**Background**

Metalworking shops need a bench belt grinder for grinding, deburring and sharpening steel parts. Operators stand in front of it and press the work by hand against a belt that runs downward. Jobs change often, so belts, angles and attachments must be quick to change. The maker is a small steel fabricating shop, building 300 machines a year.

**Goals**

- Run the belt at a speed set while it moves, up to at least 24 m/s.
- Motor rating of at least 2.5 kW.
- A flat backed grinding face at least 280 mm tall, which can lean 35° either way.
- A work support that can be set within 2 mm of the belt, both level and sloping up to 40° down towards the operator.
- The support bears 300 N pressed down at the belt. The grinding face bears 150 N pressed into it.
- Change the belt without tools, with at most 150 N of hand force. Belts stretch by up to 10 mm in use and must stay tight.
- Centre the running belt by hand; the setting must hold.
- Grinding face and work support can be taken off without tools, for other attachments. Offer at least four mounting heights.

**Constraints**

- Abrasive cloth belts 100 x 2000 mm, rated for 30 m/s.
- Supply: 400 V three-phase, 16 A IEC 60309 socket.
- Fixed to a bench with M12 bolts.
- In working position and closed: at most 750 mm wide, 900 mm deep and 820 mm high.
- Indoor use, in steel dust, grit and sparks.
- Belt and wheels behind the grinding face are enclosed, except where the belt passes in and out.
- An emergency stop removes the drive even if one contact fails.
- No press dies or moulds of the maker's own.

# The design

**What the belt asks for**

At 3 kW and about 27 m/s the belt pulls 3000 / 27.1 = 110 N. The work support therefore carries 300 N from the hand plus 110 N of drag. The grinding face takes 150 N, and each idler takes the pull of two belt strands. These loads are small. Stiffness, grit and quick setting decide more than strength.

**Folding two metres of belt into the space**

Two wheels are the simplest path. With 180 and 90 mm wheels, a 2000 mm belt puts their centres about 786 mm apart, so the loop is some 920 mm long. Upright it breaks the 820 mm height, and lying down it breaks the 900 mm depth before any work support is added.

I use four wheels. Two 78 mm rollers stand 418 mm apart at the front with the platen between them. The drive wheel sits low at the back and a 90 mm tracking wheel above it. One upright 12 mm main plate carries everything, with the belt on its right and the motor on its left. The inverter goes on the guard's roof, where it adds no width.

**Speed straight from the motor**

A two-pole motor at 2,880 rpm with the wheel on its shaft needs a diameter between 159 and 199 mm to stay within 24 to 30 m/s. I take 180 mm: π × 0.18 × 48 = 27.1 m/s. At 50 Hz a four-pole motor would need at least 318 mm, which does not fit this loop. Stepped pulleys cannot change speed while running, so an inverter does that.

The motor is a 3 kW IEC 100 with B14 flange, 28 mm shaft and 8 mm key. The inverter is sealed to IP54 against steel dust, with its heat sink outside.

**Keeping the belt tight, and letting it go**

A screw take-up would go slack as the belt stretches. A sprung lever follows it. The lever pivots at the rear on a 16 mm shoulder screw in bronze bushes and carries the tracking wheel.

The spring is 4 mm wire, 38 mm outside, with 11 active coils: 6.0 N/mm. Compressed from 162 to 106.6 mm it gives 332 N. At 133 mm from the pivot that is 44 Nm, less about 11 Nm for the weight of the lever and wheel. The belt's pull acts at 116 mm, so the wheel gets about 290 N, and each strand about 250 N after some bush friction.

An arc slot in the main plate stops the wheel's axle 6° up and 12° down. Upward travel takes up about 14 mm of stretch. A hook holds the lever 10° down, which frees about 20 mm of belt.

**Steering**

Tilting the upper roller would send the belt onto the platen askew, so I tilt the tracking wheel. Its axle is screwed to a steel block on a fore-and-aft hinge bolt. Belt pull presses the block's lower end against the stud of a hand knob, 46 mm below the hinge. One turn of the M10 thread tilts the wheel 1.9°, and the load should keep the thread from wandering. Drive and tracking wheels have 1.5° crowns; the front rollers are plain.

**Arms in a stack of pockets**

Platen and work support sit on 40 mm square bars that slide in welded pockets, squeezed against the main plate by star knobs. Five pockets give five heights. A 25 mm bar would be lighter, but it has under a sixth of the 40 mm bar's stiffness, and an M12 hole through it would take nearly half its height. Bought square tube has a seam and round corners inside, so the pockets are plates welded round a shimmed bar, with 0.4 mm play.

**Grinding head**

A 12 mm side plate carries both rollers and the platen. It pivots on one M12 screw and locks with another in an arc slot, ±40°. The platen is 450 HB wear plate, 340 mm long with 8 mm lead-in bevels, leaving 324 mm flat. Weld studs on its back keep the face free of holes. Nuts on both sides of the tabs set it square and 1.5 mm proud of the rollers.

Each idler has two sealed 6203 bearings on a C45 axle. The lower roller sits in the pulling strand, so at full power it carries about 1.4 × (250 + 110) = 505 N. At 6,650 rpm and about 250 N each, grit will end the bearings' lives before fatigue does. Bending at the journal's root, which the axle screw's M12 thread hollows out, is 505 N × 46 mm / 363 mm³ = 64 MPa.

**Work support**

The table is 400 x 135 mm, welded to a slotted bracket on an M14 stud. It lifts 50 mm and tilts 45°. Its belt edge is bevelled underneath and its arm can go in 105 mm, so the tilted edge still reaches the belt.

**Making 300 a year**

- Frame, lever and bracket are S235 plate, laser cut, welded in jigs (the frame's shelves on tabs) and powder coated. Threads, pockets and clamping faces are masked.
- The guard is 3 mm sheet, cut and bent with one inside radius. It is welded up, so its screw holes are wide enough for 2.5 mm of error. A piece of 100 x 2 mm tube on its back is the extraction port.
- Rollers, axles, spacers and pegs are turned from bar.
- The drive wheel is a sand casting in A356, machined all over for balance. From solid bar about three quarters would become chips.
- Arms and tracking block are sawn from stock, then milled and drilled.
- Motor, inverter, control case and buttons, bearings, knobs, latch, hinges and spring washers are bought, so the maker needs no moulds of its own; the casting needs only a foundry pattern.

**Order of assembly**

1. Weld and coat frame, guard, lever, door and table.
2. Screw inverter and control case to the guard and the guard to the main plate, then fit motor, drive wheel, end washer and screw.
3. Mount the lever. Swing it right up, stand the spring on its peg at free length, and hook the lever down.
4. Put the tracking axle through the slot and screw it to its block; add wheel and knob.
5. Build the head on its arm, slide it in and clamp it. Slip on the belt.
6. Fit work support, visor and door, then conduit and controls.

**Check against the brief**

- Speed: met, 27.1 m/s at rated motor speed. The inverter's upper frequency is set to 50 Hz, so even an idling belt stays at π × 0.18 × 50 = 28.3 m/s, below its 30 m/s.
- Motor: met, 3 kW. Grip is to be tested: the drive wheel's 110° of wrap needs a friction coefficient of about 0.19 at 250 N, and 0.28 at the full take-up, where tension falls to about 155 N.
- Grinding face: met, 324 mm flat and ±40°. The work support must come out first, and the arm is then set again.
- Support gap: met, 2 mm or less, level and to 45°.
- 300 N at the belt: met by calculation. With drag, the bracket's slotted section sees about 90 MPa, against S235's yield strength of 235 MPa, and the nut, tightened to 100 Nm, holds about 100 Nm against 51 Nm.
- 150 N on the face: strength met. The worst spot is a platen tab, also S235, at about 100 MPa with the load at the belt's outer edge near the platen's end. Whether two hand-tightened knobs hold the arm against belt and hand, 250 + 360 + 150 = 760 N, is to be tested.
- Belt change: met, no tools and about 120 N at the bottom stop. Stretch: met, 14 mm.
- Centring: range met, −7.4° to +3.5°; holding under vibration is to be tested.
- Attachments: met, five heights, hand knobs only.
- Size: met, 666 mm wide, 836 mm deep without the loose mains cord and the extractor's hose, and 737 mm high.
- Supply and bench: met, a 16 A plug and 14 mm holes for M12.
- Dust and sparks: not shown for the whole machine. The inverter is IP54 and the idler bearings are sealed, but motor, control case and controls have no protection class yet; one that suits steel dust must be specified before they are ordered.
- Enclosure: missed at the front. Roof, back, floor, sides and door close the rear, but the guard's front is open from the floor's lip up to the visor, much more than the belt needs to pass, and the rollers and belt ahead of it are uncovered. Before release, a sheet inside the guard, set back behind the rollers' swing, and a cover on the side plate must close all but the belt's way in and out over the head's full ±40° of lean, and let the belt off to the right without tools. The door has no switch, there is no main switch, and the plug isolates the machine. Before release, the door must get a safety switch on both safe-torque-off channels and, when shut, trap the head's cover, so that the head needs no cord; the switch is chosen once the belt's run-down is timed, which will show whether it must lock as well. Without a port, the grit that the belt carries in would stay in the guard, so there is one on its back beside the drive wheel, for an extractor that can take sparks. Its slots are 8 mm wide, to keep fingers off the belt 23 mm further in. How much it catches is to be tested once the front is closed.
- Emergency stop: met, two contacts on the inverter's two safe-torque-off channels.

Other weak spots: the support's arm reaches only 8 mm past its rear knob in the normal position, so drawn further out it hangs on one knob; the rear knob must move forward. A heavy load on the table's far right end can rock the arm within its play, so the load allowed there must be worked out and marked. Changing the spring means taking off the tracking axle and the conduit. Setting either angle takes a key or a spanner, and the support's nut 100 Nm, so the quick change of angle that the brief wants stays open. The buyer must be asked whether tools will do; if not, both joints need hand levers, and the support's needs teeth to hold its 51 Nm.

design.py (build123d, millimetres) builds the pieces and their assembly, and ends with product, the parts list, where each made piece names the folder of its shop programs. Its other words: bodies: what moves as one, the first standing still; joins: how the copies of a body hold; joints: a tree, each at 0 in the pose drawn; stops: copies that meet at the end of a range; couples: gears, screws, belts and cables; followers: pushed along until they touch; springs: their two ends; cables: drawn only; order: each copy with the way it comes from, and how far; show: about six seconds of the product at work; set: formed after fitting; bends: pressed aside as the other moves; carries: the load of its use; yearly: how many are made in a year; spec: the ratings, loads, sizes and flows of such a product; turn: leaves its place by turning. Part 1 of 3:

FILE: design.py
"""Bench belt grinder: 100 x 2000 belt, 3 kW motor on an inverter."""
from math import asin, atan2, cos, degrees, dist, radians, sin, tan

from build123d import *


# Stock
PLATE, STRIP, SHEET, BEND_R = 12, 6, 3, 3
GROUND = PLATE - 0.2  # plate with one face ground

# Frame: x = 0 is the main plate's belt side, y = 0 its front edge
FOOT_X, FOOT_W, FOOT_YS = -350, 85, (-45, 303)
BENCH_HOLE, BENCH_HOLE_X = 14, -297  # for M12 bench bolts
ARM, ARM_PLAY, ARM_CHAMFER = 40, 0.4, 2  # the pockets are welded round a shimmed bar, and masked
POCKET = ARM + ARM_PLAY
POCKETS, PITCH = 5, POCKET + PLATE
ARM_X, ARM_Z = -PLATE - ARM / 2, 292
ARM_ZS = [ARM_Z - i * PITCH for i in range(POCKETS)]
DIVIDER_ZS = [z - ARM / 2 - PLATE for z in ARM_ZS]
TOP_Z = DIVIDER_ZS[0] + PITCH + PLATE
POCKET_X = -PLATE - POCKET  # the pockets' left wall
OUTER_X = POCKET_X - PLATE
DIVIDER_L, TOP_L = 180, 278
TENON_Y, TENON_L, TENON_PLAY = 98, 40, 0.4
TOP_KNOB_YS, KNOB_YS, KNOB_STUD = (45, 150), (32, 118), 40
CLAMP_HOLES = [(y, ARM_Z) for y in TOP_KNOB_YS] + [(y, z) for z in ARM_ZS[1:] for y in KNOB_YS]

# Belt and wheels
BELT_W, BELT_T, BELT_X = 100, 1, 69
FACE_W, CROWN_LAND, CROWN_ANGLE = 102, 30, 1.5
CROWN = (FACE_W - CROWN_LAND) / 2 * tan(radians(CROWN_ANGLE))
WHEEL_X = BELT_X - FACE_W / 2
ROLLER_D, ROLLER_Y, ROLLER_ZS = 78, -164, (520, 102)
TRACKER_D, TRACKER_Y, TRACKER_Z = 90, 252, 478
DRIVE_D, MOTOR_Y, MOTOR_Z = 180, 318, 146
BEARING_ID, BEARING_OD, BEARING_W = 17, 40, 12  # 6203
SEAT_D, JOURNAL_D = BEARING_OD - 0.03, BEARING_ID - 0.01  # P7 with retaining compound, for warm aluminium, and g6
SINK, RELIEF_D, RELIEF, WHEEL_BORE = 5, 34, 1.5, 25
SPACER_OD, SPACER_ID, SPACER_L = 22, 18, FACE_W - 2 * (SINK + BEARING_W)
COLLAR_D, COLLAR_X, SHOULDER_D, SHIM = 38, 16, 23, 1
SHOULDER_L, JOURNAL_L = WHEEL_X + SINK - COLLAR_X, FACE_W - 2 * SINK + SHIM / 2
AXLE_THREAD, AXLE_THREAD_L, UNDERCUT_D, UNDERCUT = 16, 22, 13, 4
AXLE_TAP_L, AXLE_DRILL_L, SUNK_D = 24, 31, 27  # M12
SOCKET, SOCKET_L, PILOT_D, PILOT_L = 8, 10, 8.2, 13  # a key holds the axle while its nut is turned, to 50 Nm
HUB_D, HUB_L, HUB_END = 56, 62, WHEEL_X + FACE_W + PLATE
RIM_ID, WEB, WEB_Z, WEB_R, HUB_ROOT = 160, 12, HUB_END - HUB_L, 4, 64
ACCESS_D, BALANCE_D, END_WASHER_D = 20, 7, 40

# Motor: IEC 100L, flange B14, shaft 28 x 60 with a key of 8
SHAFT_D, SHAFT_L, KEY_W, KEY_TOP, KEYWAY_TOP = 28, 60, 8, 17, 17.3
SPIGOT_D, FLANGE_D, BOLT_CIRCLE = 110, 160, 130
MOTOR_D, MOTOR_L, COWL_L, FIN_PITCH = 220, 335, 92, 16
COWL_SCREW_Z = COWL_L - MOTOR_L - 23
TERMINAL_Z, TERMINAL_W, TERMINAL_H = -114, 104, 158
FLANGE_HOLES = [(p.position.X, p.position.Y) for p in PolarLocations(BOLT_CIRCLE / 2, 4, 45)]
MOTOR_HOLES = [(MOTOR_Y + y, MOTOR_Z + z) for y, z in FLANGE_HOLES]

# Tension lever and tracking
PIVOT_Y, PIVOT_Z, LEVER_SWING, LEVER_RISE, SLOT_PLAY = 385, 460, 12, 6, 2
BOSS_D, BOSS_STEP, BUSH_OD, BUSH_FLANGE, PIVOT_L = 40, 32, 22, 3, 50
PIVOT_WASHER = 5  # hardened: the screw's narrow shoulder bears on it at 70 Nm
BOSS_L, BOSS_X = PIVOT_L - 2 * BUSH_FLANGE - 0.2, -PLATE - PIVOT_WASHER - BUSH_FLANGE - 0.1
LEVER_Z = 431  # its underside
HINGE_X, HINGE_Z, TRACK_SCREW_Z = -34, 502, 456
BLOCK_T, BLOCK_W, BLOCK_UP, BLOCK_DOWN = 30, 50, 15, 55
BLOCK_X = HINGE_X + BLOCK_T / 2
HEAD_BORE, HEAD_DEPTH = 20, 13  # the axle's screw goes in through the lever
CHEEK_W, CHEEK_GAP = 36, BLOCK_W + 1
CHEEK_Y = TRACKER_Y - CHEEK_GAP / 2 - PLATE
SPRING_OD, SPRING_WIRE, SPRING_COILS, SPRING_FREE, SPRING_L = 38, 4, 11, 162, LEVER_Z - TOP_Z  # 250 N in the belt
PEG_D, PEG_TIP, PEG_H, PEG_STEM, PEG_STEM_L = 28, 20, 14, 12, 9
HOOK_Y, HOOK_Z, HOOK_X = 30, 570, POCKET_X + 1.6
HOOK_L, HOOK_PARK, WAVE_GAP = 138, 50, 0.6  # a wave washer keeps it swung back under the lever
CATCH_Y, CATCH_Z = 38, 370

# Platen and rest
TILT_Y, LOCK_R, TILT, SIDE_R, EAR_R = -145, 55, 40, 78, 32
PLATEN_ARM_Y, PLATEN_ARM_L, PLATEN_L = -165, 380, 340
PROUD, TAB_GAP = 1.5, 10  # nuts on both sides of the tabs set the platen square, and proud of the rollers
PLATEN_Y, PLATEN_Z = ROLLER_Y - ROLLER_D / 2 - PROUD, sum(ROLLER_ZS) / 2
TAB_L, TAB_H, TAB_PITCH, TAB_SLOT, PLATEN_STUD_PITCH = 110, 40, 276, 92, 50
BEVEL_L, BEVEL = 8, 10  # leads the belt's joint onto the platen
PLATEN_STUDS = [(BELT_X + x * PLATEN_STUD_PITCH / 2, PLATEN_Z + z * TAB_PITCH / 2) for z in (1, -1) for x in (-1, 1)]
REST_W, REST_DEPTH, REST_X, REST_Z, REST_GAP = 400, 135, 116, 166, 2
REST_Y = PLATEN_Y - BELT_T - REST_GAP - REST_DEPTH / 2
REST_TILT, REST_BEVEL = 45, 10  # undercut, the tilted edge still comes up to the belt
REST_ARM_Y, REST_ARM_L, REST_LIFT = -354, 480, 50  # the arm goes in far enough for the full tilt
STUD_Y, STUD_Z, STUD_D, STUD_L, STUD_THREAD_L = -332, ARM_ZS[-1], 14, 85, 34  # M14, tightened to 100 Nm on bare faces
STUD_HEAD = 24  # its cone carries the clamp's pull, the weld only stops it turning
STUD_END = STUD_Y - REST_ARM_Y

# Guard: its outside, from the front of the roof round to the front of the floor
GUARD_W, ROOF_Y, ROOF_Z, ROOF_SLOPE, ROOF_L = 247, 108, 626, 15, 264
BACK_Y, BACK_SLOPE, SEAM_Z, HEEL_Y = 432, 60, 110, 375
FLOAT, FLOOR_LIFT = 2.5, 6  # the welded guard shifts on its screws, clear of the feet and their welds
LIP_Y, LIP_H, FLOOR_Z = FOOT_YS[0] - FLOAT - SHEET, 50, PLATE + FLOOR_LIFT
ROOF = Pos(0, ROOF_Y, ROOF_Z) * Rot(-ROOF_SLOPE, 0, 0)
RIDGE = (ROOF_Y + ROOF_L * cos(radians(ROOF_SLOPE)), ROOF_Z - ROOF_L * sin(radians(ROOF_SLOPE)))
EAVE = (BACK_Y, RIDGE[1] - (BACK_Y - RIDGE[0]) * tan(radians(BACK_SLOPE)))
HOOD_LINE = [(ROOF_Y, ROOF_Z), RIDGE, EAVE, (BACK_Y, SEAM_Z)]
FLOOR_LINE = [(LIP_Y + SHEET, FLOOR_Z), (HEEL_Y + FLOOR_LIFT, FLOOR_Z), (BACK_Y, PLATE + BACK_Y - HEEL_Y), (BACK_Y, SEAM_Z)]
BROW = (ROOF_Y + 5, ROOF_Z - 5 * tan(radians(ROOF_SLOPE)))  # top corner of main plate and guard side
PORT_D, PORT_WALL, PORT_L, PORT_X, PORT_Z = 100, 2, 50, 165, 175  # for the extractor's hose
PORT_SLOT, PORT_PITCH = 8, 12  # too narrow for fingers to reach the belt
LUG, LUG_HOLE, GUARD_WASHER = 32, 18, 3  # thick washers bridge the wide holes
LUGS = [*[Pos(0, y, FLOOR_Z + SHEET) for y in (60, 330)], Pos(0, BACK_Y - SHEET, 300) * Rot(90, 0, 0),
        *[ROOF * Pos(0, y, -SHEET) * Rot(180, 0, 0) for y in (70, 220)]]
LUG_HOLES = [tuple((p * Pos(0, 0, LUG_HOLE)).position)[1:] for p in LUGS]
VISOR_W, VISOR_L, VISOR_LEAN, VISOR_EAR = PLATE + GUARD_W + 3 * SHEET, 90, 30, 58
VISOR = Pos(VISOR_W / 2 - PLATE - SHEET, ROOF_Y - 4, ROOF_Z) * Rot(90 - VISOR_LEAN, 0, 0)
EAR_HOLES = [(-39, -25), (-26, -45)]  # down the visor, and behind its face
EAR_TIP = [(-12, -VISOR_EAR), (-44, -VISOR_EAR)]
VISOR_HOLES = [tuple((VISOR * Pos(0, *hole)).position)[1:] for hole in EAR_HOLES]
NOTCH_W, NOTCH_H, NOTCH_X = 122, 26, 73 - VISOR.position.X  # the belt's way under the visor
DOOR_TOP, DOOR_KNEE, DOOR_GAP = 546, 336, 2
DOOR_Y, DOOR_FALL = 365, 30  # its hinged edge
BULLET_D, BULLET_L, BULLET_ZS = 12, 60, (130, 420)
BULLET_X = GUARD_W + SHEET + BULLET_D / 2
LATCH_X, LATCH_Z, LATCH_T, LATCH_OPEN, LATCH_RIVETS = 232, 26, 1.2, 150, (-16, -35)
LATCH_PIN, BAIL_PIN, BAIL_WIRE, BAIL_W = (0, 8.4), (-7, 6.8), 2.5, 28
KEEPER_NOSE, BAIL_STRETCH = 2 * LATCH_T, 0.5  # shut, the keeper stretches the spring bail
BAIL_SEAT = (GUARD_W + SHEET + KEEPER_NOSE + BAIL_WIRE / 2 - LATCH_X, 6)  # behind the keeper: shut, the latch is past dead centre
KEEPER_RIVETS, RIVET_HOLE = (LIP_Y + 10, LIP_Y + 21), 3.3  # the lip is drilled after welding, from the edge that the door shuts on

# Controls, placed from the roof's front edge
BOX_W, BOX_H, BOX_DEPTH, BOX_WALL, LID_H, BOX_X, BOX_Y = 226, 72, 75, 3, 18, 113, -34
PANEL = ROOF * Pos(BOX_X, BOX_Y, BOX_H / 2) * Rot(90, 0, 0)
BUTTON_HOLE, BUTTON_PITCH, CAP_Y = 22.3, 46, 16  # IEC 60947-5-1 holes
STOP_X, LAMP_X, TWIN_X, DIAL_X = [(i - 1.5) * BUTTON_PITCH for i in range(4)]
STOP_POLES = [(x, y) for x in (-6, 6) for y in (-3, 3)]  # a contact for each channel of the safe torque off
LAMP_POLES, TWIN_POLES, POT_POLES = [(-6, 0), (6, 0)], [(-6, 0), (0, 0), (6, 0)], [(-5, 0), (0, 0), (5, 0)]
LID_SCREWS = [(x * 105, y * 28.5) for x in (-1, 1) for y in (-1, 1)]
DIAL_W, DIAL_H, DIAL_T, POT_HOLE, POT_SWING = 58, 64, 1.5, 7.3, 300
POT_TAB, POT_TAB_HOLE = (0, 7.8), 3  # keeps the potentiometer from turning
DIAL_SCREWS = [(x * 23, y * 27) for x in (-1, 1) for y in (-1, 1)]
TICKS, TICK_R, TICK_W, TICK_DEPTH = 21, 26, 0.5, 0.3
CONDUIT_X, CONDUIT_Y, CONDUIT_Z, CONDUIT_R, CONDUIT_D = -58, 7, 59, 55, 18
ENTRY_L = 8  # M20 thread of the conduit's fittings
ENTRY_X = BOX_X - BOX_W / 2
INVERTER_L, INVERTER_W, INVERTER_H, INVERTER_Y = 218, 115, 128, CONDUIT_Y + 2 * CONDUIT_R
GLAND_X, GLAND_ZS, CORD_D = 17, (30, 70), 12
CLIP_XS, CLIP_ZS, CLIP_W, CLIP_T, CLIP_LINER, CLIP_SCREW = (30, 75), (400, 290), 12, 0.8, 1.5, 13.5  # motor and mains cords
CLIP_R, CLIP_HOLES = CORD_D / 2 + CLIP_LINER + CLIP_T, [(x + CLIP_SCREW, z) for x in CLIP_XS for z in CLIP_ZS]
BOX_HOLES = [(BOX_X + x, y) for x in (-70, 70) for y in (10, 30)]
INVERTER_HOLES = [(x, INVERTER_Y + y) for x in (50, 200) for y in (-66, 66)]
MOUNT_HOLES, MOUNT_HOLE = BOX_HOLES + INVERTER_HOLES, 5.5
HOOD_EARTH, FRAME_EARTH = (90, 235), (215, 578)  # on bare, masked spots

UP, DOWN = (Align.CENTER, Align.CENTER, Align.MIN), (Align.CENTER, Align.CENTER, Align.MAX)
RIGHT, LEFT, FRONT, BACK, UNDER = Plane.YZ.location, Rot(0, -90, 0), Rot(90, 0, 0), Rot(-90, 0, 0), Rot(180, 0, 0)
COWL_SCREWS = [Rot(0, 0, a) * Pos(MOTOR_D / 2, 0, COWL_SCREW_Z) * RIGHT for a in (85, 205, 325)]
BOX_ENTRY, INVERTER_ENTRY = Pos(-BOX_W / 2, CONDUIT_Z - BOX_H / 2, BOX_Y - CONDUIT_Y) * LEFT, Pos(0, 0, CONDUIT_Z) * LEFT


# ---------------------------------------------------------------- sketch helpers

def outline(*corners):
    """A polygon, counter-clockwise; a corner's third number is its radius."""
    with BuildSketch() as shape:
        Polygon(*[c[:2] for c in corners], align=None)
        for x, y, radius in [c for c in corners if len(c) == 3]:
            fillet(shape.vertices().sort_by_distance((x, y, 0))[0], radius)
    return shape.sketch


def wrap(*wheels):
    """The area inside a band laid counter-clockwise round (x, y, radius) circles."""
    following = wheels[1:] + wheels[:1]
    ways = [atan2(b[1] - a[1], b[0] - a[0]) - radians(90) + asin((a[2] - b[2]) / dist(a[:2], b[:2])) for a, b in zip(wheels, following)]
    rim = lambda wheel, way: (wheel[0] + wheel[2] * cos(way), wheel[1] + wheel[2] * sin(way))
    with BuildSketch() as shape:
        with BuildLine():
            for i, (a, b) in enumerate(zip(wheels, following)):
                CenterArc(a[:2], a[2], degrees(ways[i - 1]), degrees(ways[i] - ways[i - 1]) % 360)
                Line(rim(a, ways[i]), rim(b, ways[i]))
        make_face()
    return shape.sketch


def turned(*profile):
    """A profile of (radius, z) corners, revolved about z."""
    with BuildPart() as part:
        with BuildSketch(Plane.XZ):
            add(outline(*profile))
        revolve(axis=Axis.Z)
    return part.part


def holes(places, diameter):
    """Cuts round holes out of the open sketch."""
    with Locations(*places):
        Circle(diameter / 2, mode=Mode.SUBTRACT)


def guard_back():
    """The corners that main plate and guard side share with hood and floor."""
    return [(*corner, BEND_R + SHEET) for corner in ((HEEL_Y, PLATE), FLOOR_LINE[2], EAVE, RIDGE)] + [BROW]


def brow_y(z):
    """The leaning edge under the visor."""
    return BROW[0] - (BROW[1] - z) * tan(radians(VISOR_LEAN))


# ---------------------------------------------------------------- frame

def make_foot():
    with BuildPart() as foot:
        with BuildSketch():
            add(outline((FOOT_X, 0, 3), (GUARD_W - 3, 0, 3), (GUARD_W - 3, FOOT_W, 3), (FOOT_X, FOOT_W, 3)))
            holes([(BENCH_HOLE_X, FOOT_W / 2)], BENCH_HOLE)
        extrude(amount=PLATE)
    return foot.part


def make_main_plate():
    reach = dist((PIVOT_Y, PIVOT_Z), (TRACKER_Y, TRACKER_Z))
    rest = degrees(atan2(TRACKER_Z - PIVOT_Z, TRACKER_Y - PIVOT_Y))
    play = degrees(SLOT_PLAY / reach)
    knee = BROW[1] - BROW[0] / tan(radians(VISOR_LEAN))
    with BuildPart() as plate:
        with BuildSketch():
            add(outline((0, PLATE), *guard_back(), (0, knee, 30)))
            with Locations(*[(TENON_Y, z + PLATE / 2) for z in [*DIVIDER_ZS, TOP_Z - PLATE]]):
                Rectangle(TENON_L + TENON_PLAY, PLATE + TENON_PLAY, mode=Mode.SUBTRACT)
            with BuildLine(mode=Mode.PRIVATE):
                swing = CenterArc((PIVOT_Y, PIVOT_Z), reach, rest - LEVER_RISE + play, LEVER_RISE + LEVER_SWING - 2 * play)
            SlotArc(swing, COLLAR_D + 2 * SLOT_PLAY, mode=Mode.SUBTRACT)  # its ends stop the lever
            holes([(MOTOR_Y, MOTOR_Z)], SPIGOT_D)  # IEC B14 seat, H7
            holes(MOTOR_HOLES, 9)
            holes([(PIVOT_Y, PIVOT_Z)], 12)
            holes([(CATCH_Y, CATCH_Z)], 10)
            holes([*LUG_HOLES, *VISOR_HOLES, FRAME_EARTH], 6)
        extrude(amount=PLATE)
    return plate.part


def make_receiver_side():
    eave = DIVIDER_ZS[0] + PLATE
    with BuildPart() as side:
        with BuildSketch():  # cut back to clear the motor
            add(outline((0, PLATE), (DIVIDER_L, PLATE), (DIVIDER_L, eave, 60), (TOP_L, eave, 10), (TOP_L, TOP_Z), (0, TOP_Z)))
            with Locations(*[(TENON_Y, z + PLATE / 2) for z in [*DIVIDER_ZS, TOP_Z - PLATE]]):
                Rectangle(TENON_L + TENON_PLAY, PLATE + TENON_PLAY, mode=Mode.SUBTRACT)
            holes(CLAMP_HOLES, 10)
        extrude(amount=PLATE)
    return side.part


def make_divider(length=DIVIDER_L):
    with BuildPart() as divider:
        with BuildSketch():
            Rectangle(POCKET, length, align=(Align.MIN, Align.MIN))
            with Locations((POCKET / 2, TENON_Y)):
                Rectangle(POCKET + 2 * PLATE, TENON_L)
        extrude(amount=PLATE)
    return divider.part


def make_receiver_top():
    with BuildPart() as top:
        add(make_divider(TOP_L))
        with Locations((HINGE_X - POCKET_X, TRACKER_Y, PLATE)):
            Hole(PEG_STEM / 2 + 0.1)
    return top.part


# ---------------------------------------------------------------- tension and tracking

def make_lever():
    with BuildPart() as lever:
        with BuildSketch():
            add(outline((205, LEVER_Z, 20), (PIVOT_Y + 35, LEVER_Z, 28), (PIVOT_Y + 35, 490, 40), (365, 560, 30), (200, 505, 60),
                        (52, 590, 80), (-24, 650, 13), (-44, 626, 13), (6, 560, 80)))
            holes([(PIVOT_Y, PIVOT_Z)], BOSS_STEP + 0.3)
            holes([(TRACKER_Y, TRACKER_Z)], HEAD_BORE)
            holes([(TRACKER_Y, TRACK_SCREW_Z)], 10)
            holes([(HOOK_Y, HOOK_Z)], 8)
        extrude(amount=PLATE)
    return lever.part


def make_cheek():
    left, foot = POCKET_X - HINGE_X, LEVER_Z + PLATE - HINGE_Z
    with BuildPart() as cheek:
        with BuildSketch():
            add(outline((left, foot), (left + CHEEK_W, foot), (left + CHEEK_W, BLOCK_UP, 6), (left, BLOCK_UP)))
            holes([(0, 0)], 12)
        extrude(amount=PLATE)
    return cheek.part


def make_spring_plate():
    with BuildPart() as plate:
        with BuildSketch():
            with Locations((POCKET_X - HINGE_X + CHEEK_W / 2, 0)):
                Rectangle(CHEEK_W, CHEEK_GAP + 2 * PLATE)
            holes([(0, 0)], PEG_STEM + 0.2)
        extrude(amount=PLATE)
    return plate.part


def make_spring_peg():
    return turned((0, -PEG_STEM_L), (PEG_STEM / 2 - 1, -PEG_STEM_L), (PEG_STEM / 2, 1 - PEG_STEM_L), (PEG_STEM / 2, 0),
                  (PEG_D / 2, 0), (PEG_D / 2, SPRING_WIRE), (PEG_TIP / 2, PEG_H), (0, PEG_H))


def make_lever_boss():
    step = BOSS_X - POCKET_X
    with BuildPart() as boss:
        Cylinder(BOSS_D / 2, step, align=UP)
        Cylinder(BOSS_STEP / 2, BOSS_L, align=UP)
        Hole(BUSH_OD / 2)
        ends = boss.edges().filter_by(GeomType.CIRCLE).group_by(Axis.Z)
        chamfer(ends[0] + ends[-1], 0.5)
    return boss.part


def make_tracking_block():
    with BuildPart() as block:
        with Locations((0, 0, BLOCK_UP)):
            Box(BLOCK_T, BLOCK_W, BLOCK_UP + BLOCK_DOWN, align=DOWN)
        with Locations(FRONT):
            Hole(6)  # hinge, H7
        with Locations(Pos(-BLOCK_T / 2, 0, TRACKER_Z - HINGE_Z) * LEFT):
            CounterBoreHole(6.5, HEAD_BORE / 2, HEAD_DEPTH)
    return block.part


def make_hook():
    with BuildPart() as hook:
        with BuildSketch() as shape:
            add(wrap((0, 0, 11), (2, -HOOK_L, 15)))
            with Locations(Pos(0, -HOOK_L) * Rot(0, 0, -35) * Pos(-15, 0)):
                SlotCenterToCenter(30, 12, mode=Mode.SUBTRACT)  # the mouth rises, so the screw stays in
            fillet(shape.vertices().sort_by_distance((-13, 9 - HOOK_L, 0))[:2], 0.6)
            holes([(0, 0)], 8.3)
        extrude(amount=SHEET)
    return hook.part


def make_spring():
    return make_ring(SPRING_OD, SPRING_OD - 2 * SPRING_WIRE, SPRING_L)

# ---------------------------------------------------------------- wheels

def axle_profile(collar):
    shoulder = collar + SHOULDER_L
    journal = shoulder + JOURNAL_L
    end = journal + AXLE_THREAD_L
    return [(COLLAR_D / 2, collar - 1), (COLLAR_D / 2 - 1, collar), (SHOULDER_D / 2, collar), (SHOULDER_D / 2, shoulder),
            (JOURNAL_D / 2, shoulder), (JOURNAL_D / 2, journal - 1), (AXLE_THREAD / 2, journal),
            (AXLE_THREAD / 2, end - 1.5), (AXLE_THREAD / 2 - 1.5, end)]

def make_axle(collar=COLLAR_X):
    profile = axle_profile(collar)
    end = profile[-1][1]
    with BuildPart() as axle:
        add(turned((0, 0), (COLLAR_D / 2, 0), *profile, (0, end)))
        with Locations((0, 0, end)):
            Hole(PILOT_D / 2, PILOT_L)
        with BuildSketch(Plane.XY.offset(end)):
            RegularPolygon(SOCKET / 2, 6, major_radius=False)
        extrude(amount=-SOCKET_L, mode=Mode.SUBTRACT)
        with Locations((0, 0, collar + SHOULDER_L + JOURNAL_L)):
            add(make_ring(COLLAR_D, UNDERCUT_D, UNDERCUT), mode=Mode.SUBTRACT)
        with Locations(UNDER):
            Hole(6, AXLE_TAP_L)
            Hole(5.1, AXLE_DRILL_L)
    return axle.part


def make_tracking_axle():
    return make_axle(COLLAR_X - BLOCK_X)


def tread(diameter, crown):
    """A wheel's running face, with its edges broken."""
    edge, side = diameter / 2 - crown, (FACE_W - CROWN_LAND) / 2
    land = [(diameter / 2, side), (diameter / 2, FACE_W - side)] if crown else []
    return [(edge - 1, 0), (edge, 1), *land, (edge, FACE_W - 1), (edge - 1, FACE_W)]


SEAT = [(SEAT_D / 2 + 1, 0), (SEAT_D / 2, 1), (SEAT_D / 2, SINK + BEARING_W), (RELIEF_D / 2, SINK + BEARING_W),
        (RELIEF_D / 2, SINK + BEARING_W + RELIEF), (WHEEL_BORE / 2, SINK + BEARING_W + RELIEF)]


def make_roller(diameter=ROLLER_D, crown=0):
    return turned(*tread(diameter, crown), *[(r, FACE_W - z) for r, z in SEAT], *SEAT[::-1])


def make_tracking_wheel():
    return make_roller(TRACKER_D, CROWN)


def make_spacer():
    return make_ring(SPACER_OD, SPACER_ID, SPACER_L)


def make_drive_wheel():
    rim, root, top = RIM_ID / 2, HUB_ROOT / 2, WEB_Z + WEB
    with BuildPart() as wheel:  # machined all over, so that it runs in balance
        add(turned(*tread(DRIVE_D, CROWN), (rim + 1, FACE_W), (rim, FACE_W - 1), (rim, top, WEB_R), (root, top, WEB_R), (root, FACE_W),
                   (HUB_D / 2, FACE_W), (HUB_D / 2, HUB_END - 1), (HUB_D / 2 - 1, HUB_END), (SHAFT_D / 2 + 1, HUB_END),
                   (SHAFT_D / 2, HUB_END - 1), (SHAFT_D / 2, WEB_Z), (rim - WEB_R, WEB_Z), (rim, WEB_Z - WEB_R), (rim, 1), (rim + 1, 0)))
        with Locations(*FLANGE_HOLES):
            Hole(ACCESS_D / 2)  # for a key to the motor's screws, or a puller
        with Locations((BOLT_CIRCLE / 2, 0)):
            Hole(BALANCE_D / 2)  # balances the steel key
        with Locations((0, 0, WEB_Z)):
            Box(KEYWAY_TOP, KEY_W, HUB_L, align=(Align.MIN, Align.CENTER, Align.MIN), mode=Mode.SUBTRACT)  # DIN 6885
    return wheel.part


def make_end_washer():
    return make_ring(END_WASHER_D, 10.5, STRIP)


def make_belt():
    platen = [(PLATEN_Y + PLATE, PLATEN_Z + end * (PLATEN_L / 2 - BEVEL_L), PLATE) for end in (1, -1)]
    wheels = [(ROLLER_Y, ROLLER_ZS[0], ROLLER_D / 2), *platen, (ROLLER_Y, ROLLER_ZS[1], ROLLER_D / 2),
              (MOTOR_Y, MOTOR_Z, DRIVE_D / 2), (TRACKER_Y, TRACKER_Z, TRACKER_D / 2)]
    with BuildPart() as belt:
        with BuildSketch():
            add(wrap(*[(y, z, r + BELT_T) for y, z, r in wheels]))
            add(wrap(*wheels), mode=Mode.SUBTRACT)
        extrude(amount=BELT_W / 2, both=True)
    return belt.part


# ---------------------------------------------------------------- platen and rest

def make_arm(length, places, diameter):
    """A square bar along y from its front end, drilled across."""
    with BuildPart() as arm:
        Box(ARM, length, ARM, align=(Align.CENTER, Align.MIN, Align.CENTER))
        chamfer(arm.faces().filter_by(Axis.Y).edges(), ARM_CHAMFER)
        with Locations(*[Pos(0, y, 0) * RIGHT for y in places]):
            Hole(diameter / 2)
    return arm.part


PLATEN_ARM_HOLES = (TILT_Y - PLATEN_ARM_Y, TILT_Y - PLATEN_ARM_Y + LOCK_R)
AXLE_HOLES = [(ROLLER_Y - TILT_Y, z - ARM_Z) for z in ROLLER_ZS]


def make_platen_arm():
    return make_arm(PLATEN_ARM_L, PLATEN_ARM_HOLES, 12)


def make_rest_arm():
    return make_arm(REST_ARM_L, [STUD_END], STUD_D + 1)


def make_side_plate():
    front = AXLE_HOLES[0][0] - EAR_R
    with BuildPart() as plate:
        with BuildSketch():
            add(wrap((*AXLE_HOLES[0], EAR_R), (*AXLE_HOLES[1], EAR_R), (0, 0, SIDE_R)))
            add(outline((front - 10, -98), (-26, -70, 25), (-26, 108, 25), (front - 10, 138)), mode=Mode.SUBTRACT)
            with BuildLine(mode=Mode.PRIVATE):
                end = TILT - degrees(0.5 / LOCK_R)
                swing = CenterArc((0, 0), LOCK_R, -end, 2 * end)
            SlotArc(swing, 13, mode=Mode.SUBTRACT)
            holes([(0, 0)], 12.5)
        extrude(amount=PLATE)
        with Locations(*[Pos(*place) * UNDER for place in AXLE_HOLES]):
            CounterSinkHole(6.5, SUNK_D / 2, counter_sink_angle=90)
    return plate.part


def make_platen_tab():
    with BuildPart() as tab:
        with BuildSketch():
            add(outline((0, -TAB_H / 2), (TAB_L, -TAB_H / 2, 6), (TAB_L, TAB_H / 2, 6), (0, TAB_H / 2)))
            with Locations((TAB_L / 2, 0)):
                SlotOverall(TAB_SLOT, 9, mode=Mode.SUBTRACT)
        extrude(amount=STRIP)
    return tab.part


def make_platen():
    with BuildPart() as platen:
        with BuildSketch():
            RectangleRounded(BELT_W, PLATEN_L, 3)
        extrude(amount=GROUND)
        with Locations(*[Rot(0, 0, a) * Pos(0, PLATEN_L / 2 - BEVEL_L, GROUND) * Rot(-BEVEL, 0, 0) for a in (0, 180)]):
            Box(2 * BELT_W, 2 * BEVEL_L, PLATE, align=(Align.CENTER, Align.MIN, Align.MIN), mode=Mode.SUBTRACT)
    return platen.part


def make_stud_plate():
    with BuildPart() as plate:
        with BuildSketch():
            RectangleRounded(2 * (STUD_END - ARM_CHAMFER), ARM - 2, 2)
        extrude(amount=STRIP)
        with Locations(UNDER):
            CounterSinkHole(STUD_D / 2 + 0.25, STUD_HEAD / 2, counter_sink_angle=90)
    return plate.part


STUD_PROFILE = [(STUD_HEAD / 2 - 0.5, 0), (STUD_HEAD / 2 - 0.5, 0.5), (STUD_D / 2, (STUD_HEAD - STUD_D) / 2),
                (STUD_D / 2, STUD_L - 1.5), (STUD_D / 2 - 1.5, STUD_L)]


def make_stud():
    return turned((0, 0), *STUD_PROFILE, (0, STUD_L))


def make_rest_bracket():
    top, bottom = REST_Z - STUD_Z, -REST_LIFT - STUD_END
    with BuildPart() as bracket:
        with BuildSketch():
            add(outline((-STUD_END, bottom, 10), (STUD_END, bottom, 10), (STUD_END, 20, 30), (104, top - 15, 5), (104, top),
                        (0, top), (-STUD_END, top - 12, 8)))
            with Locations((0, -REST_LIFT / 2)):
                SlotOverall(REST_LIFT + STUD_D, STUD_D + 1, rotation=90, mode=Mode.SUBTRACT)
        extrude(amount=PLATE)
    return bracket.part


def make_rest():
    with BuildPart() as rest:
        with BuildSketch():
            RectangleRounded(REST_W, REST_DEPTH, 10)
        extrude(amount=GROUND)
        with BuildSketch(Plane.YZ):
            add(outline((REST_DEPTH / 2 - REST_BEVEL, 0), (REST_DEPTH / 2, 0), (REST_DEPTH / 2, REST_BEVEL)))
        extrude(amount=REST_W / 2, both=True, mode=Mode.SUBTRACT)
    return rest.part


# ---------------------------------------------------------------- guard

def make_guard_floor(line=FLOOR_LINE, side=Side.LEFT):
    with BuildPart() as sheet:
        with BuildSketch(Plane.YZ):
            with BuildLine():
                FilletPolyline(*line, radius=BEND_R + SHEET)
                offset(amount=SHEET, side=side)
            make_face()
        extrude(amount=GUARD_W, dir=(1, 0, 0))
    return sheet.part


def make_hood():
    with BuildPart() as hood:
        add(make_guard_floor(HOOD_LINE, Side.RIGHT))
        for places, diameter in (MOUNT_HOLES, MOUNT_HOLE), ([HOOD_EARTH], 6.6):
            with Locations(*[ROOF * Pos(*place) for place in places]):
                Hole(diameter / 2, SHEET)
        with Locations(*[Pos(x, BACK_Y, z) * BACK for x, z in CLIP_HOLES]):
            Hole(MOUNT_HOLE / 2, SHEET)
        with BuildSketch(Plane.XZ.offset(-BACK_Y)):  # slots under the extraction port
            for x in range(-3 * PORT_PITCH, 4 * PORT_PITCH, PORT_PITCH):
                with Locations((PORT_X + x, PORT_Z)):
                    SlotOverall(2 * ((PORT_D / 2 - 2 * PORT_WALL) ** 2 - x ** 2) ** 0.5, PORT_SLOT, rotation=90)
        extrude(amount=SHEET, mode=Mode.SUBTRACT)
    return hood.part


def make_guard_side():
    jamb, lintel = DOOR_Y + DOOR_GAP / 2, DOOR_TOP + DOOR_GAP
    with BuildPart() as side:
        with BuildSketch():
            add(outline((jamb, PLATE), *guard_back(), (brow_y(lintel), lintel, 3), (ROOF_Y, lintel), (jamb, lintel - DOOR_FALL, 3)))
            holes(VISOR_HOLES, 6 + 2 * FLOAT)
        extrude(amount=SHEET)
    return side.part


def make_lug():
    with BuildPart() as lug:
        with BuildSketch():
            add(outline((-LUG / 2, 0), (LUG / 2, 0), (LUG / 2, LUG, 8), (-LUG / 2, LUG, 8)))
            holes([(0, LUG_HOLE)], 6 + 2 * FLOAT)
        extrude(amount=SHEET)
    return lug.part


def make_extraction_port():
    return make_ring(PORT_D, PORT_D - 2 * PORT_WALL, PORT_L)


def make_lip():
    with BuildPart() as lip:
        with BuildSketch():
            add(outline((0, FLOAT, 3), (GUARD_W - 1, FLOAT, 3), (GUARD_W - 1, LIP_H, 8), (0, LIP_H, 8)))
            holes([(LATCH_X + x, LATCH_Z) for x in LATCH_RIVETS], RIVET_HOLE)
        extrude(amount=SHEET)
    return lip.part


def make_door():
    back, sill = DOOR_Y - DOOR_GAP / 2, PLATE - 2
    with BuildPart() as door:
        with BuildSketch():
            add(outline((LIP_Y, sill, 3), (back, sill, 3), (back, DOOR_TOP - DOOR_FALL, 4), (ROOF_Y, DOOR_TOP, 10), (LIP_Y, DOOR_KNEE, 60)))
            holes([(y, LATCH_Z) for y in KEEPER_RIVETS], RIVET_HOLE)
        extrude(amount=SHEET)
    return door.part


def make_visor():
    bend = BEND_R + SHEET
    with BuildPart() as visor:
        Box(VISOR_W, VISOR_L, VISOR_EAR, align=(Align.CENTER, Align.MAX, Align.MAX))
        fillet(visor.edges().filter_by(Axis.Y).group_by(Axis.Z)[-1], bend)
        offset(amount=-SHEET, openings=visor.faces().filter_by(Axis.Y) + visor.faces().sort_by(Axis.Z)[:1])
        with BuildSketch(Plane.YZ):
            add(outline((0, 0), (-VISOR_L, 0), (-VISOR_L, -2 * bend), *[(*tip, 6) for tip in EAR_TIP[::-1]], (0, -2 * bend)))
            holes(EAR_HOLES, 6.6)
        extrude(amount=VISOR_W, both=True, mode=Mode.INTERSECT)
        with BuildSketch():
            with Locations((NOTCH_X, -VISOR_L)):
                RectangleRounded(NOTCH_W, 2 * NOTCH_H, 6)
        extrude(amount=-SHEET, mode=Mode.SUBTRACT)
    return visor.part


def ticks():
    """The speed scale, a wedge of ticks that grow: (start, end) of each."""
    ways = [Vector(0, 1).rotate(Axis.Z, POT_SWING * (0.5 - i / (TICKS - 1))) for i in range(TICKS)]
    return [(way * (TICK_R - 2 - i / 2), way * TICK_R) for i, way in enumerate(ways)]


def make_dial_plate():
    with BuildPart() as dial:
        with BuildSketch():
            RectangleRounded(DIAL_W, DIAL_H, 1)
            holes([(0, 0)], POT_HOLE)
            holes([POT_TAB], POT_TAB_HOLE)
            holes(DIAL_SCREWS, 3.2)
        extrude(amount=DIAL_T)
        with BuildSketch(Plane.XY.offset(DIAL_T)):
            for start, end in ticks():
                SlotCenterPoint((start + end) / 2, end, TICK_W)
        extrude(amount=-TICK_DEPTH, mode=Mode.SUBTRACT)
    return dial.part


# ---------------------------------------------------------------- bought: fasteners and small parts

def make_ring(outside, bore, height):
    with BuildPart() as ring:
        Cylinder(outside / 2, height, align=UP)
        Hole(bore / 2)
    return ring.part


def make_bearing_ring(outside, bore):
    with BuildPart() as ring:
        add(make_ring(outside, bore, BEARING_W))
        chamfer(ring.edges().filter_by(GeomType.CIRCLE), 0.5)
    return ring.part


def make_washer(d):
    return make_ring(*{5: (10, 5.3, 1), 6: (12, 6.4, 1.6), 8: (16, 8.4, 1.6), 12: (24, 13, 2.5), 14: (28, 15, 2.5)}[d])


def make_keyed_screw(profile, key):
    """A screw's profile with a hexagon socket in its head."""
    with BuildPart() as screw:
        add(turned(*profile))
        with BuildSketch(Plane.XY.offset(profile[-1][1])):
            RegularPolygon(key / 2, 6, major_radius=False)
        extrude(amount=-0.6 * key, mode=Mode.SUBTRACT)
    return screw.part


def shank(d, length):
    return [(0, -length), (0.4 * d, -length), (d / 2, 0.1 * d - length)]


def make_cap_screw(d, length):
    head, key = {6: (5, 5), 8: (6.5, 6), 10: (8, 8), 12: (9, 10)}[d]
    return make_keyed_screw([*shank(d, length), (d / 2, 0), (head, 0), (head, d, 0.1 * d), (0, d)], key)


def make_button_screw(length):
    return make_keyed_screw([*shank(6, length), (3, 0), (5.25, 0), (5.25, 3.3, 2.8), (0, 3.3)], 4)


def make_sunk_screw(length):
    return make_keyed_screw([*shank(12, length), (6, -7.44), (13.44, 0), (0, 0)], 8)


def make_shoulder_screw():
    return make_keyed_screw([*shank(12, 18), (6, -4), (4.8, -4), (4.8, 0), (7.98, 0), (7.98, PIVOT_L), (12, PIVOT_L),
                             (12, PIVOT_L + 10, 1), (0, PIVOT_L + 10)], 8)


def make_pan_screw(d, length):
    head, high = {3: (2.8, 2.4), 4: (4, 3.1), 5: (4.75, 3.7)}[d]
    with BuildPart() as screw:
        add(turned(*shank(d, length), (d / 2, 0), (head, 0), (head, high, 0.6 * high), (0, high)))
        with Locations((0, 0, high)), PolarLocations(0, 2, angular_range=180):
            Box(head, 0.2 * d, high, mode=Mode.SUBTRACT)
    return screw.part


def make_hexagon(flats, height):
    with BuildPart() as hexagon:
        with BuildSketch():
            RegularPolygon(flats / 2, 6, major_radius=False)
        extrude(amount=height)
        corner, edge = 0.6 * flats, 0.06 * flats
        add(turned((0, 0), (flats / 2.02, 0), (corner, edge), (corner, height - edge), (flats / 2.02, height), (0, height)), mode=Mode.INTERSECT)
    return hexagon.part


def make_nut(d, flats, height, collar=0):
    with BuildPart() as nut:
        add(make_hexagon(flats, height))
        if collar:
            add(turned((0, height), (0.47 * flats, height), (0.47 * flats, height + collar, collar / 2), (0, height + collar)))
        Hole(d / 2)
    return nut.part


LOCK_NUTS = {3: (5.5, 2.4, 1.6), 5: (8, 4.7, 1.5), 6: (10, 5.2, 1.8), 8: (13, 6.8, 2.4), 12: (18, 10.8, 3.6), 14: (21, 12.8, 4.2), 16: (24, 14.8, 4.8)}


def make_lock_nut(d):
    return make_nut(d, *LOCK_NUTS[d])


def make_weld_stud():
    return turned((0, 0), (4.5, 0), (4.5, 1), (3.6, 1), (3.6, 2), (4, 2), (4, 29.2), (3.2, 30), (0, 30))


def make_spring_washer():
    with BuildPart() as washer:
        add(make_ring(11.8, 6.1, 1.6))
        with Locations(Pos(6, 0, 0.8) * Rot(30, 0, 0)):
            Box(6, 0.4, 6, mode=Mode.SUBTRACT)
    return washer.part


def make_hinge_bolt():
    with BuildPart() as bolt:
        add(make_hexagon(18, 7.5))
        add(turned(*shank(12, 100), (6, -70), (5.97, -70), (5.97, 0), (0, 0)))
    return bolt.part


def make_bush():
    r = BUSH_OD / 2 + 0.025  # s7, pressed into H7
    return turned((8, -13), (r, -13), (r, 0), (14, 0), (14, BUSH_FLANGE), (8, BUSH_FLANGE))


def make_rivet():
    grip = SHEET + LATCH_T
    return turned((1, -grip - 3), (2.3, -grip - 3, 1), (2.3, -grip), (1.6, -grip), (1.6, 0), (3.35, 0), (3.35, 1.3, 1.2), (1, 1.3))


def make_knob():
    with BuildPart() as knob:
        with BuildSketch(Plane.XY.offset(15)) as star:
            Circle(31.5)
            with PolarLocations(36, 7):
                Circle(9.5, mode=Mode.SUBTRACT)
            fillet(star.vertices(), 3)
        extrude(amount=20)
        add(turned((0, 15), (33, 15), (33, 30), (15, 34.5, 40), (0, 34.5)), mode=Mode.INTERSECT)
        Cylinder(11, 15, align=UP)
        Cylinder(5, 18, align=UP, mode=Mode.SUBTRACT)
    return knob.part


def make_knob_stud():
    return turned(*shank(10, KNOB_STUD), (5, 18), (0, 18))


def make_bullet_lower():
    r, low = BULLET_D / 2, -BULLET_L / 2
    return turned((0, low), (r, low, 4), (r, 0), (3.5, 0), (3.5, 22, 1), (0, 22))


def make_bullet_upper():
    r, high = BULLET_D / 2, BULLET_L / 2
    return turned((3.6, 1), (r, 1), (r, high, 4), (0, high), (0, 23), (3.6, 23))


def make_latch_base():
    with BuildPart() as base:
        with BuildSketch(Plane.XZ):
            add(outline((-41, 0), (5, 0), (5, 13.4, 4.9), (-5, 13.4, 4.9), (-5, LATCH_T), (-41, LATCH_T)))
        extrude(amount=7, both=True)
        with Locations((0, 0, LATCH_T)):
            Box(20, 14 - 2 * LATCH_T, 20, align=UP, mode=Mode.SUBTRACT)
        with Locations(Pos(0, 0, LATCH_PIN[1]) * FRONT):
            Cylinder(1.5, 19)
        with Locations(*[(x, 0) for x in LATCH_RIVETS]):
            Hole(RIVET_HOLE / 2)
    return base.part


def make_latch_lever():
    top = LATCH_PIN[1] + 6.6
    with BuildPart() as lever:
        with BuildSketch(Plane.XZ):
            add(wrap((*LATCH_PIN, 6.6), (-46, top - 1.5, 1.5), (-22, 3, 3)))  # shut, its cheeks stand on the lip
            holes([LATCH_PIN], 3.1)
            holes([BAIL_PIN], BAIL_WIRE + 0.1)
        extrude(amount=7.15 + LATCH_T, both=True)
        with Locations((0, 0, top - LATCH_T), (45, 0, top + 1)):
            Box(100, 14.3, 20, align=DOWN, mode=Mode.SUBTRACT)
        with BuildSketch(Plane.XY.offset(top - LATCH_T)):  # stiffening bead
            with Locations((-24, 0)):
                SlotOverall(18, 3)
        extrude(amount=-0.8)
    return lever.part


def make_latch_bail():
    reach, side = dist(BAIL_PIN, BAIL_SEAT) - BAIL_STRETCH, (BAIL_W - BAIL_WIRE) / 2
    with BuildPart() as bail:
        with BuildLine():
            FilletPolyline((0, -7.2), (0, -side), (reach, -side), (reach, side), (0, side), (0, 7.2), radius=3)
        with BuildSketch(Plane.XZ.offset(7.2)):
            Circle(BAIL_WIRE / 2)
        sweep()
    return bail.part

def make_keeper():
    with BuildPart() as keeper:
        with BuildSketch():
            add(outline((LIP_Y - 9, -5), (LIP_Y + 1, -5), (LIP_Y + 5, -8), (LIP_Y + 27, -8, 3),
                        (LIP_Y + 27, 8, 3), (LIP_Y + 5, 8), (LIP_Y + 1, 5), (LIP_Y - 9, 5)))
            holes([(y, 0) for y in KEEPER_RIVETS], RIVET_HOLE)
        extrude(amount=LATCH_T)
        with Locations((LIP_Y - 9, 0)):  # its nose is folded double, and the turned-up tip keeps the bail on
            Box(14, 10, KEEPER_NOSE, align=(Align.MIN, Align.CENTER, Align.MIN))
            Box(LATCH_T, 10, KEEPER_NOSE + BAIL_WIRE, align=(Align.MIN, Align.CENTER, Align.MIN))
    return keeper.part


# ---------------------------------------------------------------- bought: motor and electrics

def make_gland():
    with BuildPart() as gland:
        add(make_hexagon(22, 12))
        add(turned((0, 12), (10, 12), (10, 22, 5), (0, 22)))
    return gland.part

def make_motor_housing():
    r, back = MOTOR_D / 2, COWL_L - MOTOR_L
    with BuildPart() as housing:
        with BuildSketch(Plane.XY.offset(-60)):  # level fins on the flanks, upright ones above and below
            with GridLocations(0, FIN_PITCH, 1, 9):
                Rectangle(MOTOR_D, 4)
            with GridLocations(FIN_PITCH, 0, 7, 1):
                Rectangle(4, MOTOR_D)
            Circle(r - 3, mode=Mode.INTERSECT)
        extrude(amount=back + 60)
        add(turned((0, back - 35), (88, back - 35), (88, -60), (98, -60), (98, -35, 12), (62, -35), (62, -15), (FLANGE_D / 2, -15), (FLANGE_D / 2, 0),
                   (SPIGOT_D / 2, 0), (SPIGOT_D / 2, 3.5), (40, 3.5), (40, -2), (0, -2)))
        with Locations(*FLANGE_HOLES):
            Hole(4, 15)
        with Locations(*[place * Pos(0, 0, -1.7) for place in COWL_SCREWS]):  # lugs for the cowl
            Box(12, 14, 28, align=DOWN)
            Hole(2.5, 10)
        with BuildSketch(Plane.XZ.offset(-70)):  # terminal box and its lid
            with Locations((0, TERMINAL_Z)):
                RectangleRounded(TERMINAL_W, TERMINAL_W, 8)
        extrude(amount=70 - TERMINAL_H)
        chamfer(housing.faces().sort_by(Axis.Y)[-1].edges(), 5)
        with Locations(Pos(0, TERMINAL_H - 28, TERMINAL_Z) * BACK):
            Box(TERMINAL_W + 4, TERMINAL_W + 4, 4)
            with GridLocations(TERMINAL_W + 2, TERMINAL_W + 2, 2, 2):
                Cylinder(6, 12)
        with Locations(Pos(TERMINAL_W / 2, 118, TERMINAL_Z) * RIGHT):
            add(make_gland())
            with Locations((0, 0, 22)):
                Hole(CORD_D / 2 + 0.5, 35)
        for side in -1, 1:
            with BuildSketch(Plane.YZ.offset(60 * side)):  # lifting eye
                with Locations((92, -188)):
                    SlotOverall(70, 32)
                holes([(111, -188)], 18)
            extrude(amount=5, both=True)
            with Locations((72 * side, -76, -120)):  # pad for a foot
                Box(40, 24, 70)
                with Locations(*[(20 * side, 4, z) for z in (-22, 0, 22)]):
                    Box(24, 11, 18, mode=Mode.SUBTRACT)
        Hole(SHAFT_D / 2 + 3.1)
    return housing.part


def make_motor_cowl():
    r, end, mouth = MOTOR_D / 2, -MOTOR_L, COWL_L - MOTOR_L
    with BuildPart() as cowl:
        add(turned((0, end), (r - 28, end, 12), (r, end + 20, 14), (r, mouth), (r - 1.5, mouth), (r - 1.5, end + 20.8, 12.5),
                   (r - 28.5, end + 1.5, 10.5), (0, end + 1.5)))
        with BuildSketch(Plane.XY.offset(end)):  # air grille
            for radius in 28, 42, 56, 70:
                with BuildLine(mode=Mode.PRIVATE):
                    arc = CenterArc((0, 0), radius, 15, 60)
                with PolarLocations(0, 4):
                    SlotArc(arc, 8)
        extrude(amount=2, mode=Mode.SUBTRACT)
        with Locations(*COWL_SCREWS):
            Hole(2.75, 3)
    return cowl.part


def make_motor_shaft():
    r, fan = SHAFT_D / 2, 18 - MOTOR_L
    with BuildPart() as shaft:
        add(turned((0, fan), (r + 3, fan), (r + 3, 0), (r, 0), (r, SHAFT_L - 1), (r - 1, SHAFT_L), (0, SHAFT_L)))
        with Locations((0, 0, SHAFT_L / 2)):
            Box(KEY_W, KEY_TOP, 50, align=(Align.CENTER, Align.MIN, Align.CENTER))
        with Locations((0, 0, SHAFT_L)):
            Hole(5, 22)
        with Locations((0, 0, fan)), PolarLocations(50, 7):
            Box(72, 3, 32, align=UP)
    return shaft.part


def make_box_shell(depth):
    """One half of the control box, open at z = 0, with its corner posts."""
    with BuildPart() as shell:
        with BuildSketch():
            RectangleRounded(BOX_W, BOX_H, 4)
        extrude(amount=depth)
        offset(amount=-BOX_WALL, openings=shell.faces().sort_by(Axis.Z)[0])
        with Locations(*LID_SCREWS):
            Box(13, 12, min(depth, 12), align=UP)
    return shell.part


def make_control_box():
    with BuildPart() as box:
        with Locations(Pos(0, 0, -LID_H) * UNDER):
            add(make_box_shell(BOX_DEPTH - LID_H))
        with Locations(BOX_ENTRY * Pos(0, 0, -2)):  # boss for the entry's thread
            Box(26, 23, ENTRY_L - 2, align=DOWN)
        with Locations(*[(x, y, -LID_H) for x, y in LID_SCREWS]):
            Hole(2, 12)
        with Locations(BOX_ENTRY):
            Hole(10, ENTRY_L)
        with Locations(*[Pos(x - BOX_X, -BOX_H / 2, BOX_Y - y) * FRONT for x, y in BOX_HOLES]):
            Hole(MOUNT_HOLE / 2, BOX_WALL)
    return box.part


def make_box_lid():
    with BuildPart() as lid:
        with Locations((0, 0, -LID_H)):
            add(make_box_shell(LID_H))
        with Locations(*LID_SCREWS):
            Box(13, 12, LID_H, align=DOWN)
            CounterBoreHole(2.25, 4.5, 4)
        with GridLocations(BUTTON_PITCH, 0, 4, 1):
            Hole(BUTTON_HOLE / 2)
        with Locations(*[(DIAL_X + x, y) for x, y in DIAL_SCREWS]):
            Hole(1.7)  # drilled through the dial plate
        with Locations((0, -27)), GridLocations(BUTTON_PITCH, 0, 4, 1):  # recesses for legends
            Box(21, 18, 0.8, mode=Mode.SUBTRACT)
        with Locations((-103, -1)):
            Box(7, 30, 0.8, mode=Mode.SUBTRACT)
    return lid.part


def make_button_barrel(terminals):
    """What a 22 mm control has behind the panel: thread, contact block and screw terminals."""
    with BuildPart() as barrel:
        Cylinder(11, 15, align=DOWN)
        Box(18, 12, 42, align=DOWN)
        with Locations(*[(x, y, -42) for x, y in terminals]):
            Cylinder(2.5, 3, align=DOWN)
    return barrel.part


def make_stop_body():
    with BuildPart() as body:
        add(turned((0, 0), (16, 0), (16, 12, 1.5), (10.2, 12), (10.2, 6), (0, 6)))
        add(make_button_barrel(STOP_POLES))
    return body.part


def make_stop_head():
    return turned((0, 11), (10, 11), (10, 18), (17, 18), (17, 24), (22, 26, 1), (22, 33, 2), (16, 35.5), (14, 37.5, 3), (0, 38))


def make_lamp_body():
    with BuildPart() as body:
        Cylinder(16, 7, align=UP)
        add(make_button_barrel(LAMP_POLES))
    return body.part


def make_lamp_lens():
    return turned((0, 7), (15, 7), (15, 17, 4), (0, 17))


def make_twin_cap(play=0.2, low=13, high=17):
    with BuildPart() as cap:
        with BuildSketch(Plane.XY.offset(low)):
            r = 13.5 - play
            add(outline((-r, play - 10), (r, play - 10), (r, 11.5 - play, r - 0.5), (-r, 11.5 - play, r - 0.5)))
        extrude(amount=high - low)
    return cap.part


def make_twin_body():
    with BuildPart() as body:
        with BuildSketch():
            SlotOverall(60, 32, rotation=90)
        extrude(amount=16)
        with PolarLocations(0, 2), Locations((0, CAP_Y)):
            add(make_twin_cap(0, 10), mode=Mode.SUBTRACT)
        with Locations((0, 0, 14)):
            Box(26, 10, 2, align=UP, mode=Mode.SUBTRACT)
        add(make_button_barrel(TWIN_POLES))
    return body.part


def make_twin_window():
    with BuildPart() as window:
        Box(26, 10, 3, align=UP)
    return window.part


def make_pot_body():
    with BuildPart() as body:
        add(turned((0, -9), (8.25, -9, 0.8), (8.25, 0), (3.5, 0), (3.5, 7), (3.05, 7), (3.05, 0), (0, 0)))
        with Locations(*[(x, y, -9) for x, y in POT_POLES]):
            Box(2.2, 0.5, 6, align=DOWN)
        with Locations(POT_TAB):
            Box(2.2, 1, DIAL_T, align=UP)
    return body.part


def make_pot_shaft(diameter=6):
    with BuildPart() as shaft:
        Cylinder(diameter / 2, 20, align=UP)
        with Locations((0, 3, 20)):
            Box(6, 3, 10, align=DOWN, mode=Mode.SUBTRACT)
    return shaft.part


def make_speed_knob():
    with BuildPart() as knob:
        add(turned((0, 8), (8, 8), (8, 11), (7, 12), (6, 25, 1), (0, 25)))
        with Locations((0, 0, 13)), PolarLocations(7.3, 12):
            Cylinder(1.2, 13, align=UP, mode=Mode.SUBTRACT)
        with BuildSketch(Plane.XY.offset(8)):  # pointer
            add(outline((5, 5), (0, 10.5, 0.5), (-5, 5)))
        extrude(amount=3)
        add(make_pot_shaft(5.985), mode=Mode.SUBTRACT)
        with Locations((0, 2.5, 25)):
            Box(0.8, 4, 0.8, mode=Mode.SUBTRACT)
    return knob.part


def make_inverter():
    with BuildPart() as inverter:
        with Locations((INVERTER_L, 0)):
            Box(INVERTER_L - 35, INVERTER_W, INVERTER_H, align=(Align.MAX, Align.CENTER, Align.MIN))
        fillet(inverter.faces().sort_by(Axis.Z)[-1].edges(), 3)
        Box(40, INVERTER_W, 100, align=(Align.MIN, Align.CENTER, Align.MIN))  # terminal cover
        Box(INVERTER_L, INVERTER_W + 30, BOX_WALL, align=(Align.MIN, Align.CENTER, Align.MIN))
        with Locations(*[(x - ENTRY_X, y - INVERTER_Y) for x, y in INVERTER_HOLES]):
            Hole(MOUNT_HOLE / 2)
        with Locations((INVERTER_L, 0, 28)), GridLocations(0, 8, 1, 12):  # heat sink, outside the sealed case
            Box(300, 5, 40, mode=Mode.SUBTRACT)
        with Locations((123, 0, INVERTER_H)):  # seam between its covers
            Box(1, INVERTER_W, 2, mode=Mode.SUBTRACT)
        with Locations(INVERTER_ENTRY):
            CounterBoreHole(7, 10, ENTRY_L + 1, 25)
        with Locations(*[Pos(GLAND_X, INVERTER_W / 2, z) * BACK for z in GLAND_ZS]):
            add(make_gland())
            with Locations((0, 0, 22)):
                Hole(CORD_D / 2 + 0.5, 35)
    return inverter.part


def make_keypad():
    with BuildPart() as keypad:
        Box(75, 60, 6, align=UP)
        chamfer(keypad.faces().sort_by(Axis.Z)[-1].edges(), 3)
        with Locations((20, 0, 6)):
            Box(18, 44, 1, mode=Mode.SUBTRACT)  # display
        with Locations((-14, 0, 6)), GridLocations(16, 15, 2, 3):
            Cylinder(4.5, 2)
    return keypad.part
